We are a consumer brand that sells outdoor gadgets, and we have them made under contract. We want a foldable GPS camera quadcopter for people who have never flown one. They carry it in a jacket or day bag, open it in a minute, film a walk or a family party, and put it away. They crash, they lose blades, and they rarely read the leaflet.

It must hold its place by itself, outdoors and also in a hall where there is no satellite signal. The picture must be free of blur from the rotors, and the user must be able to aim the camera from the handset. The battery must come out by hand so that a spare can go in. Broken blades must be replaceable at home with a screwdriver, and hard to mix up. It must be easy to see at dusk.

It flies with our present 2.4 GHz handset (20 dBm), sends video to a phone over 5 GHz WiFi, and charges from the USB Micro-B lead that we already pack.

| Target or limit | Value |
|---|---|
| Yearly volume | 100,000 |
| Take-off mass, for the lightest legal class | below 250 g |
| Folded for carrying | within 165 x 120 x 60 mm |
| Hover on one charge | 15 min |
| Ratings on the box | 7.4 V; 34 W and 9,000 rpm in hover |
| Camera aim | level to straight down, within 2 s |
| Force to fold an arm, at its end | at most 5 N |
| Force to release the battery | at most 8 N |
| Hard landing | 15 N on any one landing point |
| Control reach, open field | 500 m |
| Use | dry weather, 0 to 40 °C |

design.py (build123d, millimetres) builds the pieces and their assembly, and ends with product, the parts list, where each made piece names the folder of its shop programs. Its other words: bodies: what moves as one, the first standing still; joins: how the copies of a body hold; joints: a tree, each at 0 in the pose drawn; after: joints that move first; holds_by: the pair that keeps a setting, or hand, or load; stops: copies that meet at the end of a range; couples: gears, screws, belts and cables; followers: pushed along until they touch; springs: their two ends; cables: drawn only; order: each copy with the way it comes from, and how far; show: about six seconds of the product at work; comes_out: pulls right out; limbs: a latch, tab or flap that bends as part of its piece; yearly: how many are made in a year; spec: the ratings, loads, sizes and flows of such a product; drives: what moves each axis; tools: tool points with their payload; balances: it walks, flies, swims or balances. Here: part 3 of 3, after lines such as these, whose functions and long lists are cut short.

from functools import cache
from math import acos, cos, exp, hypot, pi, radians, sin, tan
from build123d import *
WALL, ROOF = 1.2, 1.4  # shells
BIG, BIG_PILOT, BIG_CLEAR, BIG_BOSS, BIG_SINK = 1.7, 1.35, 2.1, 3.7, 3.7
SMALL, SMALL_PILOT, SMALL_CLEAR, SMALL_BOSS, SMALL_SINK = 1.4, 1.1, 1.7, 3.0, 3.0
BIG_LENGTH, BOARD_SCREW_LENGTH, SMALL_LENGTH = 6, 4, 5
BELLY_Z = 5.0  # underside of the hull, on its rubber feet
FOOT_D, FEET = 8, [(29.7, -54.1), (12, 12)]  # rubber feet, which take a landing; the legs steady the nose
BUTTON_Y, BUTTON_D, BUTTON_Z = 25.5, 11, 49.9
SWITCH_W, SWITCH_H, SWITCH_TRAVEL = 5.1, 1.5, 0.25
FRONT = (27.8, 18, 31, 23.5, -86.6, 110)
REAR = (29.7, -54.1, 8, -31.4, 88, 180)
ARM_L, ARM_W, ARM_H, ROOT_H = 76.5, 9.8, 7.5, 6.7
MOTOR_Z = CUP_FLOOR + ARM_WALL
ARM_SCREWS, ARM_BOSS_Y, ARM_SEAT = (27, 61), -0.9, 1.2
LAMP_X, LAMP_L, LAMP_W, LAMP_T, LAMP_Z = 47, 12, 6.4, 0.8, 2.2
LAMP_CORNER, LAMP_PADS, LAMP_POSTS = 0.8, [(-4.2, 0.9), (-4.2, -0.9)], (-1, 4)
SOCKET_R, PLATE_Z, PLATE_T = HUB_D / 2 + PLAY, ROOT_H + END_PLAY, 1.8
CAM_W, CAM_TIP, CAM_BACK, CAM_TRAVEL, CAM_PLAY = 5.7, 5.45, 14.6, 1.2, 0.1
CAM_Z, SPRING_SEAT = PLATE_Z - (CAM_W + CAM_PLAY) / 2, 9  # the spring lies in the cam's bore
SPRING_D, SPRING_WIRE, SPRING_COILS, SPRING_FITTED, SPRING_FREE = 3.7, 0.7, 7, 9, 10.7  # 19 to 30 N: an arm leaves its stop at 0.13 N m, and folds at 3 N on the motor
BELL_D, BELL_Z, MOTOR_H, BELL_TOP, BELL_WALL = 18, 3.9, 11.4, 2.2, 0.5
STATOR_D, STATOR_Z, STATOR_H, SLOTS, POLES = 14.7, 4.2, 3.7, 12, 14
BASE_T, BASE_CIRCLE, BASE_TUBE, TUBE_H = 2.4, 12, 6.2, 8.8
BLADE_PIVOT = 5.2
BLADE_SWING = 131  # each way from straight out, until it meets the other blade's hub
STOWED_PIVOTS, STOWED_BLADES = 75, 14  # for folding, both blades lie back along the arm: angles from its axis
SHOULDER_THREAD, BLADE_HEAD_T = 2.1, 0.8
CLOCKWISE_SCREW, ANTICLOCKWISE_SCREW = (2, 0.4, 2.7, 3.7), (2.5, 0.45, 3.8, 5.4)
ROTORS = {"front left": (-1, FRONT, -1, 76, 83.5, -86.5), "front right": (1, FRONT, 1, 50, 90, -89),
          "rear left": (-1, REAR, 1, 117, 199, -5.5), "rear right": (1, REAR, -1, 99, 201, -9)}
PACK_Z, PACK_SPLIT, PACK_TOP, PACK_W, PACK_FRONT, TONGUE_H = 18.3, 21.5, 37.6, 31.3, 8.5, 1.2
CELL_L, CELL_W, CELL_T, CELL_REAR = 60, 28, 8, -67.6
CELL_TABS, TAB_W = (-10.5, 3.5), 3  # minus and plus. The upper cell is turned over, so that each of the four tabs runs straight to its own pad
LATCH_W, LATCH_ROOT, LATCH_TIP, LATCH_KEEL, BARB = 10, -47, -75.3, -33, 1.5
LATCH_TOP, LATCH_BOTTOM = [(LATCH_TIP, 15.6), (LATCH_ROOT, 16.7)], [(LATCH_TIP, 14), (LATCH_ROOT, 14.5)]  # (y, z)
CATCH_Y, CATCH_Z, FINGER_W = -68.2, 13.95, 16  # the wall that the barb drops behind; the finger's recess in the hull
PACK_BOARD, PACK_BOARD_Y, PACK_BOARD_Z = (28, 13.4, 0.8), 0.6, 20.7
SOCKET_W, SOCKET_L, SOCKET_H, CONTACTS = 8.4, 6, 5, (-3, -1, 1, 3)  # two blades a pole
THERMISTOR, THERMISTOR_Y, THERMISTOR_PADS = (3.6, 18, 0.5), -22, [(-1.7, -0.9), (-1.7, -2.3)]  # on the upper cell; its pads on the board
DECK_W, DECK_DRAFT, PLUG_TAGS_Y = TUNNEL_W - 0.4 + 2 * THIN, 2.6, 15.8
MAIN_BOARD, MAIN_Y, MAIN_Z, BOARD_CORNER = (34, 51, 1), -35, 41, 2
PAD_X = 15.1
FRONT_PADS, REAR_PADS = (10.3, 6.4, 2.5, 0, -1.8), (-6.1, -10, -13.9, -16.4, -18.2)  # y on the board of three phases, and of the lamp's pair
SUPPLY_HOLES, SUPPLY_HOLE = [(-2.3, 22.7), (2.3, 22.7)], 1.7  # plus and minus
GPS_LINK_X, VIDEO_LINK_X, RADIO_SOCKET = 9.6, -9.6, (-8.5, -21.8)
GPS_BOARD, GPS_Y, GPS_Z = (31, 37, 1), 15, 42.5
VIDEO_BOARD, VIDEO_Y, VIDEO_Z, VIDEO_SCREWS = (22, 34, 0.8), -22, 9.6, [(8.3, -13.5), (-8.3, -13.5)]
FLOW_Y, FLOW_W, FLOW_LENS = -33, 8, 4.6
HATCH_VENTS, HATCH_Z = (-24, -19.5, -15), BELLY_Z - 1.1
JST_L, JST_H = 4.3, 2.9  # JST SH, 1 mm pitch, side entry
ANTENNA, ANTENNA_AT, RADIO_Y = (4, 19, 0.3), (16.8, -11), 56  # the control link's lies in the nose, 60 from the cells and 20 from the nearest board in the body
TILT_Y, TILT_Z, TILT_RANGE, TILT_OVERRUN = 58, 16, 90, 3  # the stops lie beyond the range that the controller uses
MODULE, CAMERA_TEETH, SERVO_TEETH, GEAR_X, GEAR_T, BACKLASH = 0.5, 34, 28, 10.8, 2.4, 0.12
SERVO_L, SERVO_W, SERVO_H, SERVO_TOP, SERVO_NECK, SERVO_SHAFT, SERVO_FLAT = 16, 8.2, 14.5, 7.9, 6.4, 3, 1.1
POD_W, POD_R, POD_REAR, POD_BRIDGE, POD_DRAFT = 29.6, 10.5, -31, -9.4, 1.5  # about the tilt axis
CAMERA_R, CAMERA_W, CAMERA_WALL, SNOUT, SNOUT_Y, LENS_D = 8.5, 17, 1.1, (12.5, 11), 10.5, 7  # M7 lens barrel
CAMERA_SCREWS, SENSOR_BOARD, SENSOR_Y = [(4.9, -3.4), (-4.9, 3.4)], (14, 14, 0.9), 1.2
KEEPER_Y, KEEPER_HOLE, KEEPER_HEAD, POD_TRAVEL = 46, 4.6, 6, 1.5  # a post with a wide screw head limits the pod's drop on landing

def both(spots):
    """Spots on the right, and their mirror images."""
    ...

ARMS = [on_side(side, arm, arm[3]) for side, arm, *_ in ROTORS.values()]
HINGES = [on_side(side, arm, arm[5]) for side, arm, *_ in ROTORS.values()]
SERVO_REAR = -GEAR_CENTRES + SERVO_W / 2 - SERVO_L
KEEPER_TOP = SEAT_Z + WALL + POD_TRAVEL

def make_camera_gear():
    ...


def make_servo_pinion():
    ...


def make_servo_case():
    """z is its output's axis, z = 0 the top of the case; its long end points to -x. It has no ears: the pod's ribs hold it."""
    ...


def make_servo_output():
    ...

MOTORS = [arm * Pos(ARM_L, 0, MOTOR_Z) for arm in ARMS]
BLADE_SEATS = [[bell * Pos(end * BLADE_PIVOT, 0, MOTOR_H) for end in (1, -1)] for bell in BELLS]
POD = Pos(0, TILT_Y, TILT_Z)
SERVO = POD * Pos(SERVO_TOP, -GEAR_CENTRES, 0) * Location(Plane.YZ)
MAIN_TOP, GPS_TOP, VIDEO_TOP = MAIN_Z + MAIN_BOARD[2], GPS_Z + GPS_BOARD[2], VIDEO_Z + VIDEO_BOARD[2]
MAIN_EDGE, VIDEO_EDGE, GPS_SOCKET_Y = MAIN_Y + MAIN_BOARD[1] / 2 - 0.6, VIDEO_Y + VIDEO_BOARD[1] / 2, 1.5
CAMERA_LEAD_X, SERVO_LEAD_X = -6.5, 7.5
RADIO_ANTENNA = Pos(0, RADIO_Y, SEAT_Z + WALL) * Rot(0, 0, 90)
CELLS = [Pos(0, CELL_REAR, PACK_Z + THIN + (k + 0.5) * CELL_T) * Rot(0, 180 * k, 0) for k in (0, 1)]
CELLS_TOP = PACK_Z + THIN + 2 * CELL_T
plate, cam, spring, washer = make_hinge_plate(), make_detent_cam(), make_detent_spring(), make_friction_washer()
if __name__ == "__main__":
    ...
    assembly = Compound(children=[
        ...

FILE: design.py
        *[POD * Pos(side * CAMERA_W / 2, 0, 0) * Rot(0, side * 90, 0) * washer for side in (1, -1)],  # Friction washer
        POD * Pos(GEAR_X, 0, 0) * Location(Plane.YZ) * make_camera_gear(),  # Camera gear-1
        SERVO * Pos(0, 0, GEAR_X - SERVO_TOP) * make_servo_pinion(),  # Servo pinion-1
        SERVO * make_servo_case(),  # Tilt servo-1
        SERVO * make_servo_output(),  # Servo output-1
    ])


# ---------------------------------------------------------------- how it moves and goes together

UP, DOWN, AHEAD, BACK, RIGHT, LEFT = [0, 0, 1], [0, 0, -1], [0, 1, 0], [0, -1, 0], [1, 0, 0], [-1, 0, 0]


def spot(place, x=0, y=0, z=0):
    return [round(v, 3) for v in (place * Pos(x, y, z)).position]


def heading(place, x=0, y=0, z=0):
    return [round(a - b, 4) for a, b in zip((place * Pos(x, y, z)).position, place.position)]


def copies(name, count, first=0):
    return [f"{name}-{first + k + 1}" for k in range(count)]


def put(names, way, travel=30):
    return {"put": [names] if isinstance(names, str) else names, "from": way, "travel": travel}


def shortest(angle):
    return round((angle + 180) % 360 - 180, 1)


def lead(d, finish, *points):
    return {"d": d, "finish": finish, "through": [list(p) for p in points]}


def fixed_lead(d, finish, *points, body="frame"):
    return lead(d, finish, *[(body, list(at), list(way)) for at, way in points])


def ribbon(ways, *points):
    """The wires of a JST SH lead, side by side at 1 mm pitch."""
    return [fixed_lead(0.7, ("red plastic", "black plastic", "white plastic")[min(k, 2)], *[((x + (ways - 1) / 2 - k, y, z), way) for (x, y, z), way in points]) for k in range(ways)]


def arm_lead(k, wire):
    """One of an arm's three phase wires (0 to 2) or two lamp wires (3 and 4): along the channel, up through the journal, and to its pad."""
    name, (side, arm, *_) = list(ROTORS.items())[k]
    place, body, lamp = ARMS[k], f"{name} arm", wire > 2
    pole = 2 * wire - 7
    y, abreast, z, x = (2.2 + 0.3 * pole, 0.3 * pole, 3.5, -1.1) if lamp else (1.25 + 0.85 * wire, 0.85 * (wire - 1), 4.7, 0)
    on_arm = lambda body, x, y, z, way: (body, spot(place, x, side * y, z), heading(place, *way))
    fixed = lambda x, y, z, way: ("frame", [side * x, y, z], [side * way[0], way[1], way[2]])
    start = [on_arm(body, LAMP_X + LAMP_PADS[0][0], -side * LAMP_PADS[wire - 3][1], LAMP_Z + LAMP_T + 0.25, LEFT)] if lamp else [on_arm(body, ARM_L - 5.2, y, MOTOR_Z + STATOR_Z - 0.8, DOWN), on_arm(body, ARM_L - 8.4, y, z, LEFT)]
    top = PLATE_Z + PLATE_T
    points = start + [on_arm(body, ARM_SCREWS[0] + 4, y, z, LEFT), on_arm(body, ARM_SCREWS[0] - 4, y, z, LEFT), on_arm(body, 3, abreast, z, LEFT), on_arm(body, x, abreast, top - 0.5, UP),
                      on_arm("frame", -3.4, abreast, top + 2.9 + x, LEFT)]
    if arm == FRONT:
        run, pad = 19.5 - abreast, MAIN_Y + FRONT_PADS[wire]
        points += [fixed(run, 8, MAIN_TOP + 0.4 + x, BACK), fixed(run, pad + run - PAD_X - 0.4, MAIN_TOP + 0.4 + x, BACK), fixed(PAD_X + 0.4, pad, MAIN_TOP + 0.4, LEFT)]
    else:
        pad = MAIN_Y + REAR_PADS[wire if lamp else 2 - wire]
        points += [fixed(19, -47.8 + 1.2 * abreast + 2.2 * x, 25.5, UP), fixed(19, pad, MAIN_TOP - 2.2, UP), fixed(PAD_X + 0.9, pad, MAIN_TOP + 0.8, LEFT), fixed(PAD_X - 0.9, pad, MAIN_TOP + 0.45, [-1, 0, -0.35])]
    return lead(0.5 if lamp else 0.8, ("red plastic", "white plastic", "black plastic", "blue plastic", "green plastic")[wire], *points)


bodies = {"frame": ["Lower shell-1"]}
joints, stops, followers, springs, drives, arm_groups = [], [], [], [], [], []
opened, stowed, folded, blade_copies = {}, {}, {}, []
for name, (side, arm, sense, first, *blade_angles) in ROTORS.items():
    folded[f"{name} fold"] = fold = round(side * (arm[4] - arm[3]), 1)
    to_root, way = 270 - side * (90 - arm[3]), 1 if fold > 0 else -1
    stowed[f"{name} rotor"] = turn = round((to_root - way * STOWED_PIVOTS - first + 90) % 180 - 90, 1)
    for n, angle in enumerate(blade_angles):
        opened[f"{name} blade {n + 1}"] = straight = shortest(first + 180 * n - angle)
        stowed[f"{name} blade {n + 1}"] = straight + shortest(to_root + way * STOWED_BLADES - first - 180 * n - turn)
for k, (name, (side, arm, sense, *_)) in enumerate(ROTORS.items()):
    n, beam, cover, fold = k + 1, f"{name.capitalize()} arm-1", f"{name.capitalize()} cover-1", f"{name} fold"
    standing = [f"Motor base-{n}", f"Motor stator-{n}", f"Motor windings-{n}", *copies("Motor bearing", 2, 2 * k)]
    hand = "Anticlockwise" if sense > 0 else "Clockwise"
    turning = [*copies(f"{hand} motor bell", 1, int(arm == REAR)), f"Motor magnets-{n}", f"Motor shaft-{n}"]
    blades = copies(f"{hand} blade", 2, 2 * (arm == REAR))
    blade_copies += blades
    screws = copies("Cover screw", 2, 2 * k) + (copies("Leg screw", 2, 2 * k) if arm == FRONT else [])
    bodies[f"{name} arm"] = [beam, cover, f"Lamp lens-{n}", f"Lamp board-{n}", *screws, *copies("Motor screw", 3, 3 * k), *standing]
    bodies[f"{name} rotor"] = turning + copies(f"{hand} blade screw", 2, 2 * (arm == REAR))
    bodies[f"{name} cam"] = [f"Detent cam-{n}"]
    # The blades are laid along the arm before it folds, and the rear arm folds first.
    flank = name.split()[1]
    first_moves = {j: v for j, v in stowed.items() if (flank if arm == FRONT else name) in j}
    first_moves |= {f"rear {flank} fold": folded[f"rear {flank} fold"]} if arm == FRONT else {}
    joints += [{"name": fold, "type": "hinge", "on": "frame", "moves": f"{name} arm", "at": spot(ARMS[k]), "axis": UP, "range": sorted([0, folded[fold]]), "after": first_moves, "holds_by": [f"Detent cam-{n}", beam]},
               {"name": f"{name} detent", "type": "slide", "on": "frame", "moves": f"{name} cam", "at": spot(HINGES[k], CAM_BACK, 0, CAM_Z), "axis": heading(HINGES[k], 1), "range": [0, CAM_TRAVEL]},
               {"name": f"{name} rotor", "type": "hinge", "on": f"{name} arm", "moves": f"{name} rotor", "at": spot(MOTORS[k]), "axis": UP}]
    for b, blade in enumerate(blades):
        hinge, other = f"{name} blade {b + 1}", f"{name} blade {2 - b}"
        ends = [opened[hinge] - BLADE_SWING, opened[hinge] + BLADE_SWING]
        bodies[hinge] = [blade]
        # Nothing holds a blade: it swings freely, and the rotor's spin pulls it straight with 20 to 70 N
        joints.append({"name": hinge, "type": "hinge", "on": f"{name} rotor", "moves": hinge, "at": spot(BLADE_SEATS[k][b]), "axis": UP, "range": ends, "after": {other: opened[other]}, "holds_by": "load"})
        stops += [{"joint": hinge, "at": at, "between": [blade, blades[1 - b]]} for at in ends]
    stops += [{"joint": fold, "at": at, "between": [beam, "Lower shell-1"]} for at in (0, folded[fold])]
    followers.append({"joint": f"{name} detent", "between": [f"Detent cam-{n}", beam], "toward": -1})
    springs.append({"copy": f"Detent spring-{n}", "from": [f"{name} cam", spot(HINGES[k], SPRING_SEAT, 0, CAM_Z)], "to": ["frame", spot(HINGES[k], SPRING_SEAT + SPRING_FITTED, 0, CAM_Z)]})
    drives.append({"joint": f"{name} rotor", "by": [f"Motor stator-{n}", f"Motor magnets-{n}"], "rated": 0.008, "peak": 0.016, "speed": 90000})
    arm_groups += [{"group": f"{name} cover", "steps": [{"put": [cover]}, put(f"Lamp lens-{n}", UP), put(f"Lamp board-{n}", UP)]},
                   {"group": f"{name} arm", "steps": [{"put": [beam]}, put(standing + turning, UP), put(copies("Motor screw", 3, 3 * k), DOWN), put(f"@{name} cover", DOWN), put(screws, DOWN)]},
                   {"group": f"{name} detent", "steps": [{"put": [f"Detent cam-{n}"]}, put(f"Detent spring-{n}", heading(HINGES[k], 1))]}]

MOTOR = "brushless outrunner motor 1504, 2700 KV, 2S, 5 A, in two versions: blade threads M2 or M2.5"
SERVO_UNIT = "micro servo 2 g with potentiometer, 5 V, 0.035 N m"
VIDEO_UNIT = "5 GHz WiFi video module, 5 V 1.5 W"
SWITCH_UNIT = "tactile switch 5.1 x 5.1 x 1.5, surface mount, 1.6 N"
BLADE_CONNECTOR = "battery blade connector, 2 poles of two 12 A blades each, 24 A"
BODY_GREY, BLACK = "#4a4945 plastic", "#1d1d1d plastic"
SPINS = (1440, 2520)


def moulded(name, material, finish):
    return {name: {"folder": name.lower().replace(" ", "_"), "material": material, "finish": finish}}


def bought(name, material, finish, grams, **more):
    return {"bought": name, "material": material, "finish": finish, "grams": grams, **more}


def tapped(d, pitch, spots, z0, z1):
    return [{"male": False, "d": d, "pitch": pitch, "from": [x, y, z0], "to": [x, y, z1]} for x, y in spots]


pieces = {}
for name in ("Upper shell", "Lower shell", "Power button", "Belly cover", "Pack tray", "Pack case"):
    pieces |= moulded(name, "ABS", BODY_GREY)
for name in (f"{rotor.capitalize()} {part}" for rotor in ROTORS for part in ("arm", "cover")):
    pieces |= moulded(name, "PA6-GF30", BODY_GREY)
for name in ("Deck", "Camera bracket", "Bracket cover", "Camera front", "Camera back"):
    pieces |= moulded(name, "ABS", BLACK)
for name, finish in (("Hinge plate", BLACK), ("Detent cam", "white plastic"), ("Camera gear", "white plastic")):
    pieces |= moulded(name, "acetal (POM)", finish)
pieces["Pack tray"]["set"] = True  # its bead is melted when the pack is closed
pieces |= moulded("Servo pinion", "PA6", "white plastic") | moulded("Lamp lens", "PC", "clear") | moulded("Damper", "silicone", "grey rubber")
pieces |= moulded("Clockwise blade", "PA6-GF30", "#262626 plastic") | moulded("Anticlockwise blade", "PA6-GF30", "#262626 plastic")
pieces |= {name: {"bought": f"TAPPING {BIG}x{BIG_LENGTH}"} for name in ("Shell screw", "Deck screw", "Belly screw", "Hinge screw")}
pieces |= {name: {"bought": f"TAPPING {SMALL}x{BOARD_SCREW_LENGTH}"} for name in ("Main board screw", "GPS screw")}
pieces |= {name: {"bought": f"TAPPING {SMALL}x{SMALL_LENGTH}"} for name in ("Cover screw", "Leg screw", "Video screw", "Bracket screw", "Camera screw")}
pieces |= {f"{name} plug": bought(f"JST SH {ways}-way socket with keyed plug, 1 A", "PA6", "white plastic", 0.04 * ways) for name, ways in (("GPS", 7), ("Video", 4), ("Camera", 6), ("Servo", 3))}
pieces |= {f"{name} board": {"folder": f"{name.lower()}_board", "material": "FR4"} for name in ("Main", "GPS", "Pack", "Lamp")}
pieces |= {
    "Detent spring": {"folder": "detent_spring", "material": "stainless steel 304", "finish": "stainless steel"},
    "Barometer foam": {"folder": "barometer_foam", "material": "foam", "finish": "black foam"},
    "Friction washer": {"folder": "friction_washer", "material": "foam", "finish": "black foam"},
    "Keeper screw": bought(f"washer-head tapping screw {SMALL} x {SMALL_LENGTH}, head {KEEPER_HEAD}", "steel", "zinc steel", 0.18, threads=[{"male": True, "d": SMALL, "pitch": -0.45, "from": [0, 0, 0], "to": [0, 0, -SMALL_LENGTH]}]),
    "Motor screw": {"bought": "ISO7045 M1.6x3"},  # set with thread lock
    "Rubber foot": {"bought": f"FOOT {FOOT_D}x{BELLY_Z:g}"},
    "Clockwise blade screw": bought("propeller shoulder screw M2, with thread lock", "steel", "chrome", 0.2, threads=[{"male": True, "d": CLOCKWISE_SCREW[0], "pitch": CLOCKWISE_SCREW[1], "from": [0, 0, 0], "to": [0, 0, -SHOULDER_THREAD]}]),
    "Anticlockwise blade screw": bought("propeller shoulder screw M2.5, with thread lock", "steel", "chrome", 0.4, threads=[{"male": True, "d": ANTICLOCKWISE_SCREW[0], "pitch": ANTICLOCKWISE_SCREW[1], "from": [0, 0, 0], "to": [0, 0, -SHOULDER_THREAD]}]),
    "Motor base": bought(MOTOR, "aluminium", "aluminium", 0.6, threads=tapped(1.6, 0.35, [spot(Rot(0, 0, a), BASE_CIRCLE / 2)[:2] for a in (0, 120, 240)], 0, BASE_T)),
    "Motor bearing": bought(MOTOR, "bearing steel", "steel", 0.2),
    "Motor stator": bought(MOTOR, "silicon steel", "dark green paint", 2.0),
    "Motor windings": bought(MOTOR, "copper", "copper", 1.5),
    "Clockwise motor bell": bought(MOTOR, "aluminium and steel", "aluminium", 2.4, threads=tapped(*CLOCKWISE_SCREW[:2], both([(BLADE_PIVOT, 0)]), MOTOR_H, MOTOR_H - BELL_TOP)),
    "Anticlockwise motor bell": bought(MOTOR, "aluminium and steel", "aluminium", 2.4, threads=tapped(*ANTICLOCKWISE_SCREW[:2], both([(BLADE_PIVOT, 0)]), MOTOR_H, MOTOR_H - BELL_TOP)),
    "Motor magnets": bought(MOTOR, "neodymium", "nickel", 1.2),
    "Motor shaft": bought(MOTOR, "stainless steel", "steel", 0.3),
    "Tilt servo": bought(SERVO_UNIT, "PC", "blue plastic", 2.1),
    "Servo output": bought(SERVO_UNIT, "acetal", "white plastic", 0.1),
    "Camera module": bought("camera module, 4K stills, M7 lens of 110 degrees", "PC and glass", "black plastic", 1.6),
    "Flow camera": bought("optical flow camera module", "PC and glass", "black plastic", 0.5),
    "Video board": bought(VIDEO_UNIT, "FR4", "blue paint", 2.8),
    "Video shield": bought(VIDEO_UNIT, "tinplate", "tin", 0.7),
    "Antenna": bought("self-adhesive dipole antenna, 2.4 and 5 GHz", "polyimide", "black plastic", 0.1),
    "GPS patch antenna": bought("ceramic GPS patch antenna 18 x 18 x 4", "ceramic", "#c9a58c plastic", 5.5),
    "Power switch": bought(SWITCH_UNIT, "PA6", "steel", 0.05),
    "Switch plunger": bought(SWITCH_UNIT, "brass", "brass", 0.02),
    "Pack plug": bought(BLADE_CONNECTOR, "PA6 and brass", "black plastic", 0.9),
    "Pack socket": bought(BLADE_CONNECTOR, "PA6 and bronze", "black plastic", 0.5),
    "Charging socket": bought("USB Micro-B socket, surface mount", "stainless steel", "steel", 0.25),
    "Cell thermistor": bought("film NTC thermistor 100k, with leads", "polyimide", "orange plastic", 0.05),
    "Battery cell": bought("lithium polymer pouch cell 802860, 3.7 V, 1.2 Ah, 20 C", "lithium polymer", "aluminium", 25.5),
}

PACK_MIDDLE, BOARD_TOP = PACK_SPLIT + SOCKET_H / 2, PACK_BOARD_Z + PACK_BOARD[2]
CELL_END, TAB_PAD_Y = CELL_REAR + CELL_L, PACK_BOARD_Y - PACK_BOARD[1] / 2 + 1.75
TABS = [spot(place, x, CELL_L + 0.6) for place in CELLS for x in CELL_TABS]  # in series, from the pack's minus to its plus
LINK_Z, SERVO_Y = JST_H / 2, TILT_Y + SERVO_REAR

product = {
    "name": "Foldable GPS camera quadcopter",
    "yearly": 100000,
    "pieces": pieces,
    "bodies": bodies | {
        "camera": ["Camera front-1", "Camera back-1", "Camera module-1", "Camera gear-1", *copies("Camera screw", 2), *copies("Friction washer", 2)],
        "servo output": ["Servo output-1", "Servo pinion-1"],
        "pack": ["Pack tray-1", "Pack case-1", "Pack board-1", "Pack socket-1", "Charging socket-1", "Cell thermistor-1", *copies("Battery cell", 2)],
        "button": ["Power button-1", "Switch plunger-1"]},
    "joins": [
        # Key and flat carry the gears' torque, and the pod's wall keeps both on; the press only takes out play.
        ["Camera gear-1", "Camera front-1", "press"], ["Servo pinion-1", "Servo output-1", "press"],
        # The pack is welded by ultrasound, with the horn under the tray, 3 mm from the seam; the tray is moulded with a bead, and drawn with it melted. "glue" is double-sided tape or a self-adhesive back
        ["Pack case-1", "Pack tray-1", "weld"], ["Battery cell-1", "Pack tray-1", "glue"], ["Battery cell-2", "Battery cell-1", "glue"], ["Pack socket-1", "Pack board-1", "solder"],
        ["Charging socket-1", "Pack board-1", "solder"], ["Cell thermistor-1", "Battery cell-2", "glue"],
        ["GPS patch antenna-1", "GPS board-1", "solder"], ["Power switch-1", "GPS board-1", "solder"], ["GPS plug-2", "GPS board-1", "solder"],
        ["GPS plug-1", "Main board-1", "solder"], ["Video plug-1", "Main board-1", "solder"], ["Barometer foam-1", "Main board-1", "glue"],
        *[[plug, "Video board-1", "solder"] for plug in ("Video plug-2", "Camera plug-1", "Servo plug-1")],
        *[[antenna, "Lower shell-1", "glue"] for antenna in copies("Antenna", 2)],
        *[[foot, "Lower shell-1", "glue"] for foot in copies("Rubber foot", 4)],
        *[[damper, plate, "snap"] for damper in copies("Damper", 4) for plate in ("Camera bracket-1", "Lower shell-1")]],
    "joints": joints + [
        {"name": "camera tilt", "type": "hinge", "on": "frame", "moves": "camera", "at": [0, TILT_Y, TILT_Z], "axis": LEFT, "range": [-TILT_OVERRUN, TILT_RANGE + TILT_OVERRUN]},
        {"name": "tilt servo", "type": "hinge", "on": "frame", "moves": "servo output", "at": spot(SERVO), "axis": LEFT},
        {"name": "pack", "type": "slide", "on": "frame", "moves": "pack", "at": [0, PACK_FRONT, PACK_MIDDLE], "axis": BACK, "range": [0, 90], "comes_out": True, "after": {"pack latch": 5}},
        # The switch's dome holds the button up. The button only rests on the plunger, and can lift off it as far as the collar
        {"name": "power button", "type": "slide", "on": "frame", "moves": "button", "at": [0, BUTTON_Y, BUTTON_Z], "axis": DOWN, "range": [0, SWITCH_TRAVEL], "holds_by": ["Switch plunger-1", "Power switch-1"]}],
    "limbs": [{"name": "pack latch", "of": "Pack tray-1", "box": [[-LATCH_W / 2 - 0.3, LATCH_TIP - 1, CATCH_Z - BARB - 1], [LATCH_W / 2 + 0.3, LATCH_ROOT - 0.6, LATCH_TOP[1][1] + 0.3]],
               "at": [0, LATCH_ROOT, (LATCH_TOP[1][1] + LATCH_BOTTOM[1][1]) / 2], "axis": LEFT, "range": [0, 5.5]}],
    "stops": stops + [{"joint": "camera tilt", "at": -TILT_OVERRUN, "between": ["Camera front-1", "Camera bracket-1"]},
                      {"joint": "camera tilt", "at": TILT_RANGE + TILT_OVERRUN, "between": ["Camera front-1", "Bracket cover-1"]}],
    "followers": followers,
    "springs": springs,
    "couples": [{"follows": "tilt servo", "drive": "camera tilt", "ratio": -CAMERA_TEETH / SERVO_TEETH, "between": ["Servo pinion-1", "Camera gear-1"]}],
    "drives": drives + [{"joint": "camera tilt", "by": ["Tilt servo-1", "Servo output-1"], "rated": 0.014, "peak": 0.04, "speed": 60}],
    # The camera carries nothing; about 10 g can be strapped under the belly.
    "tools": [{"on": "Camera front-1", "at": [0, TILT_Y + SNOUT_Y, TILT_Z], "payload_kg": 0}, {"on": "Belly cover-1", "at": [0, HATCH_VENTS[-1], HATCH_Z], "payload_kg": 0.01}],
    "balances": True,
    # Rails: 7.4 V from the two cells (24 A) through the pack board (protection, 25 A fuse, USB charger, thermistor on the cell), the 24 A blade plug and 18 AWG leads:
    #   4.6 A in hover, 21 A with all four motors at their peak. The flight controller reads it at a shunt, allows more than 12 A for a second only, and cuts the drives above 22 A.
    #   5 V, 2 A, and 3.3 V, 0.6 A, each from its own step-down converter, which the power button latches on: a short on a lead of the 5 V rail leaves the controllers running.
    # Each motor: its own controller and three MOSFET half bridges on the main board (15 A parts for 5 A peak), by three 26 AWG wires through its arm, soldered as in craft of this kind.
    #   No brake or encoder: it is commutated from its back EMF against a resistor star point, and switched off when a blocked rotor gives none.
    # Control link: 2.4 GHz receiver, -94 dBm, by coax from the antenna in the nose; a 20 dBm handset leaves it 20 dB at 500 m.
    # Each arm lamp: 5 V through a resettable fuse and a transistor on the main board, by two wires. GPS receiver, compass and power switch: 3.3 V, serial, I2C and key line, by the 7-way lead.
    # Video module: 5 V and serial by the 4-way lead; it feeds the camera, the flow camera and the tilt servo (5 V, 0.3 A, its own potentiometer) by their leads.
    # Emergency stop comes by radio and turns all four bridges off; pulling the pack cuts everything.
    #   The flight controller also turns them off by itself when a rotor is blocked, the craft tips over or the link is lost on the ground.
    "cables": [
        *[arm_lead(k, wire) for k in range(4) for wire in range(5)],
        *[fixed_lead(2, finish, ((x, PLUG_TAGS_Y, PACK_SPLIT + SOCKET_H), UP), ((x / 2, PLUG_TAGS_Y, 33.8), UP), ((x / 2, PLUG_TAGS_Y - 6.5, 40.5), BACK), ((x / 2, -4, MAIN_Z - 1.03), BACK), ((x, MAIN_Y + y, MAIN_Z - 1.03), BACK))
          for (x, y), finish in zip(SUPPLY_HOLES, ("red rubber", "black rubber"))],
        *ribbon(7, ((GPS_LINK_X, GPS_SOCKET_Y - 1.6, GPS_Z - LINK_Z), BACK), ((GPS_LINK_X, MAIN_EDGE + 1.6, MAIN_TOP + LINK_Z), BACK)),
        *ribbon(4, ((VIDEO_LINK_X, MAIN_EDGE + 1.6, MAIN_TOP + LINK_Z), AHEAD), ((-8.5, 0, 40.8), AHEAD), ((-7.2, 10, 40.6), AHEAD), ((-7.2, 14.5, 36), DOWN), ((-11, 14.5, 15), DOWN),
                ((-9, 7, 8.3), BACK), ((CAMERA_LEAD_X, VIDEO_EDGE + 1.6, VIDEO_Z - LINK_Z), BACK)),
        lead(1, "black plastic", ("camera", [0, TILT_Y + SENSOR_Y - 0.5, TILT_Z], LEFT), ("camera", [-8.8, TILT_Y + 0.4, TILT_Z], LEFT), ("frame", [-12.4, TILT_Y - 3.2, TILT_Z], BACK), ("frame", [-12.4, TILT_Y - 12, TILT_Z], BACK),
             ("frame", [-7.9, TILT_Y - 24, TILT_Z], BACK), ("frame", [-7.9, 19, TILT_Z], BACK), ("frame", [CAMERA_LEAD_X, VIDEO_EDGE + 1.6, VIDEO_TOP + LINK_Z], BACK)),
        *ribbon(3, ((4, SERVO_Y, TILT_Z), BACK), ((4.5, TILT_Y + POD_REAR - 1, TILT_Z), BACK), ((SERVO_LEAD_X, 14, TILT_Z - 0.5), BACK), ((SERVO_LEAD_X, VIDEO_EDGE + 1.6, VIDEO_TOP + LINK_Z), BACK)),
        fixed_lead(0.2, "orange plastic", ((0, FLOW_Y + FLOW_W / 2, VIDEO_Z - 1.5), AHEAD), ((0, FLOW_Y + FLOW_W / 2 + 6, VIDEO_Z - 0.1), AHEAD)),
        fixed_lead(0.8, "grey plastic", ((9.6, -27, VIDEO_TOP + 0.4), [1, 0.3, 0]), ((15.8, -22, 8.6), [0.45, 1, -0.4]), ((ANTENNA_AT[0], ANTENNA_AT[1], BELLY_Z + WALL + ANTENNA[2] + 0.4), AHEAD)),
        fixed_lead(0.8, "grey plastic", ((RADIO_SOCKET[0], MAIN_Y + RADIO_SOCKET[1], MAIN_TOP + 1.6), [0.3, 1, 0]), ((-4.6, -40, MAIN_TOP + 2.6), AHEAD), ((-4.6, -16, MAIN_TOP + 2.8), AHEAD),
                   ((-3.6, -2, GPS_Z - 1), AHEAD), ((-3.6, 34, GPS_Z - 1), AHEAD), ((-2.5, KEEPER_Y, KEEPER_TOP + 2.6), [0.15, 1, -0.4]), (spot(RADIO_ANTENNA, 0, 0, ANTENNA[2] + 0.4), AHEAD)),
        *[fixed_lead(0.2, "nickel", ((x, y, z), AHEAD), ((x, y + 0.9, z - 0.9), DOWN), ((x, y + 0.9, BOARD_TOP + 0.8), DOWN), ((x, TAB_PAD_Y, BOARD_TOP + 0.1), AHEAD), body="pack") for x, y, z in TABS],
        *[fixed_lead(0.4, "black plastic", ((0.5 - k, THERMISTOR_Y + THERMISTOR[1] / 2, CELLS_TOP + 0.25), AHEAD), ((0.5 - k, CELL_END, CELLS_TOP + 0.25), AHEAD),
                     ((x + 1 - k, PACK_BOARD_Y + y, CELLS_TOP - 6), DOWN), ((x, PACK_BOARD_Y + y, BOARD_TOP), DOWN), body="pack") for k, (x, y) in enumerate(THERMISTOR_PADS)]],
    "order": [
        *arm_groups,
        {"group": "camera", "steps": [{"put": ["Camera front-1"]}, put("Camera module-1", BACK), put("Camera back-1", BACK), put(copies("Camera screw", 2), BACK),
                                      put("Friction washer-1", RIGHT), put("Friction washer-2", LEFT), put("Camera gear-1", RIGHT)]},
        {"group": "servo", "steps": [{"put": ["Tilt servo-1", "Servo output-1"]}, put("Servo pinion-1", RIGHT)]},
        {"group": "tilt drive", "steps": [{"put": ["@camera"]}, put("@servo", BACK)]},
        {"group": "bracket", "steps": [{"put": ["Camera bracket-1"]}, put(copies("Damper", 4), UP)]},
        {"group": "pod", "steps": [{"put": ["Bracket cover-1"]}, put("@tilt drive", UP), put("@bracket", UP), put(copies("Bracket screw", 4), DOWN)]},
        {"group": "deck", "steps": [{"put": ["Deck-1"]}, put("Pack plug-1", DOWN)]},
        {"group": "main board", "steps": [{"put": ["Main board-1"]}, put(["GPS plug-1", "Video plug-1", "Barometer foam-1"], UP)]},
        {"group": "GPS board", "steps": [{"put": ["GPS board-1"]}, put(["Power switch-1", "Switch plunger-1"], UP), put("GPS plug-2", DOWN), put("GPS patch antenna-1", UP)]},
        {"group": "video", "steps": [{"put": ["Video board-1", "Video shield-1"]}, put(["Camera plug-1", "Servo plug-1"], UP), put("Video plug-2", DOWN)]},
        {"group": "belly", "steps": [{"put": ["Belly cover-1"]}, put("Flow camera-1", UP), put("@video", UP), put(copies("Video screw", 2), UP)]},
        {"group": "pack board", "steps": [{"put": ["Pack board-1"]}, put(["Pack socket-1", "Charging socket-1"], UP)]},
        {"group": "pack", "steps": [{"put": ["Pack tray-1"]}, put("Battery cell-1", UP), put("Battery cell-2", UP), put("Cell thermistor-1", UP), put("@pack board", UP), put("Pack case-1", UP)]},
        {"put": ["Lower shell-1"]},
        put(copies("Antenna", 2), UP, 45),
        *[put(f"@{name} arm", UP, 70) for name in ROTORS],
        *[put(f"@{name} detent", UP, 45) for name in ROTORS], put(copies("Hinge plate", 4), UP, 45), put(copies("Hinge screw", 8), UP, 45),
        put("@pod", DOWN, 45), put("Keeper screw-1", UP), put("@deck", UP, 40), put(copies("Deck screw", 4), UP, 40),
        put("@main board", UP), put(copies("Main board screw", 4), UP), put("@GPS board", UP), put(copies("GPS screw", 2), UP),
        put("@belly", DOWN), put(copies("Belly screw", 2), DOWN),
        put("Power button-1", UP), put("Upper shell-1", UP, 45), put(copies("Shell screw", 6), DOWN, 45), put(copies("Rubber foot", 4), DOWN),
        put(blade_copies, UP), put(copies("Clockwise blade screw", 4) + copies("Anticlockwise blade screw", 4), UP), put("@pack", BACK, 95)],
    "show": [
        {"move": opened | {"power button": SWITCH_TRAVEL}, "seconds": 0.4},
        {"light": True, "move": {"power button": 0, "camera tilt": TILT_RANGE} | {f"{name} rotor": rotor[2] * SPINS[0] for name, rotor in ROTORS.items()}, "seconds": 2, "steady": True},
        {"move": {"camera tilt": 0} | {f"{name} rotor": rotor[2] * SPINS[1] + stowed[f"{name} rotor"] for name, rotor in ROTORS.items()}, "seconds": 1.4, "steady": True},
        {"move": {j: v for j, v in stowed.items() if "blade" in j}, "seconds": 0.4},
        {"move": {j: v for j, v in folded.items() if "rear" in j}, "seconds": 0.6},
        {"move": {j: v for j, v in folded.items() if "front" in j}, "seconds": 0.7},
        {"move": {j: 0 for j in folded if "front" in j}, "seconds": 0.5},
        {"move": {j: 0 for j in folded if "rear" in j}, "seconds": 0.5}],
    # Its centre of mass lies 8 mm ahead of the rotors' middle: in hover the front pair turns at 9,500 rpm, the rear pair at 8,500.
    "spec": {"grams": 215, "volts": 7.4, "watts": 34, "run_hours": 0.25, "rpm": 9000},
}
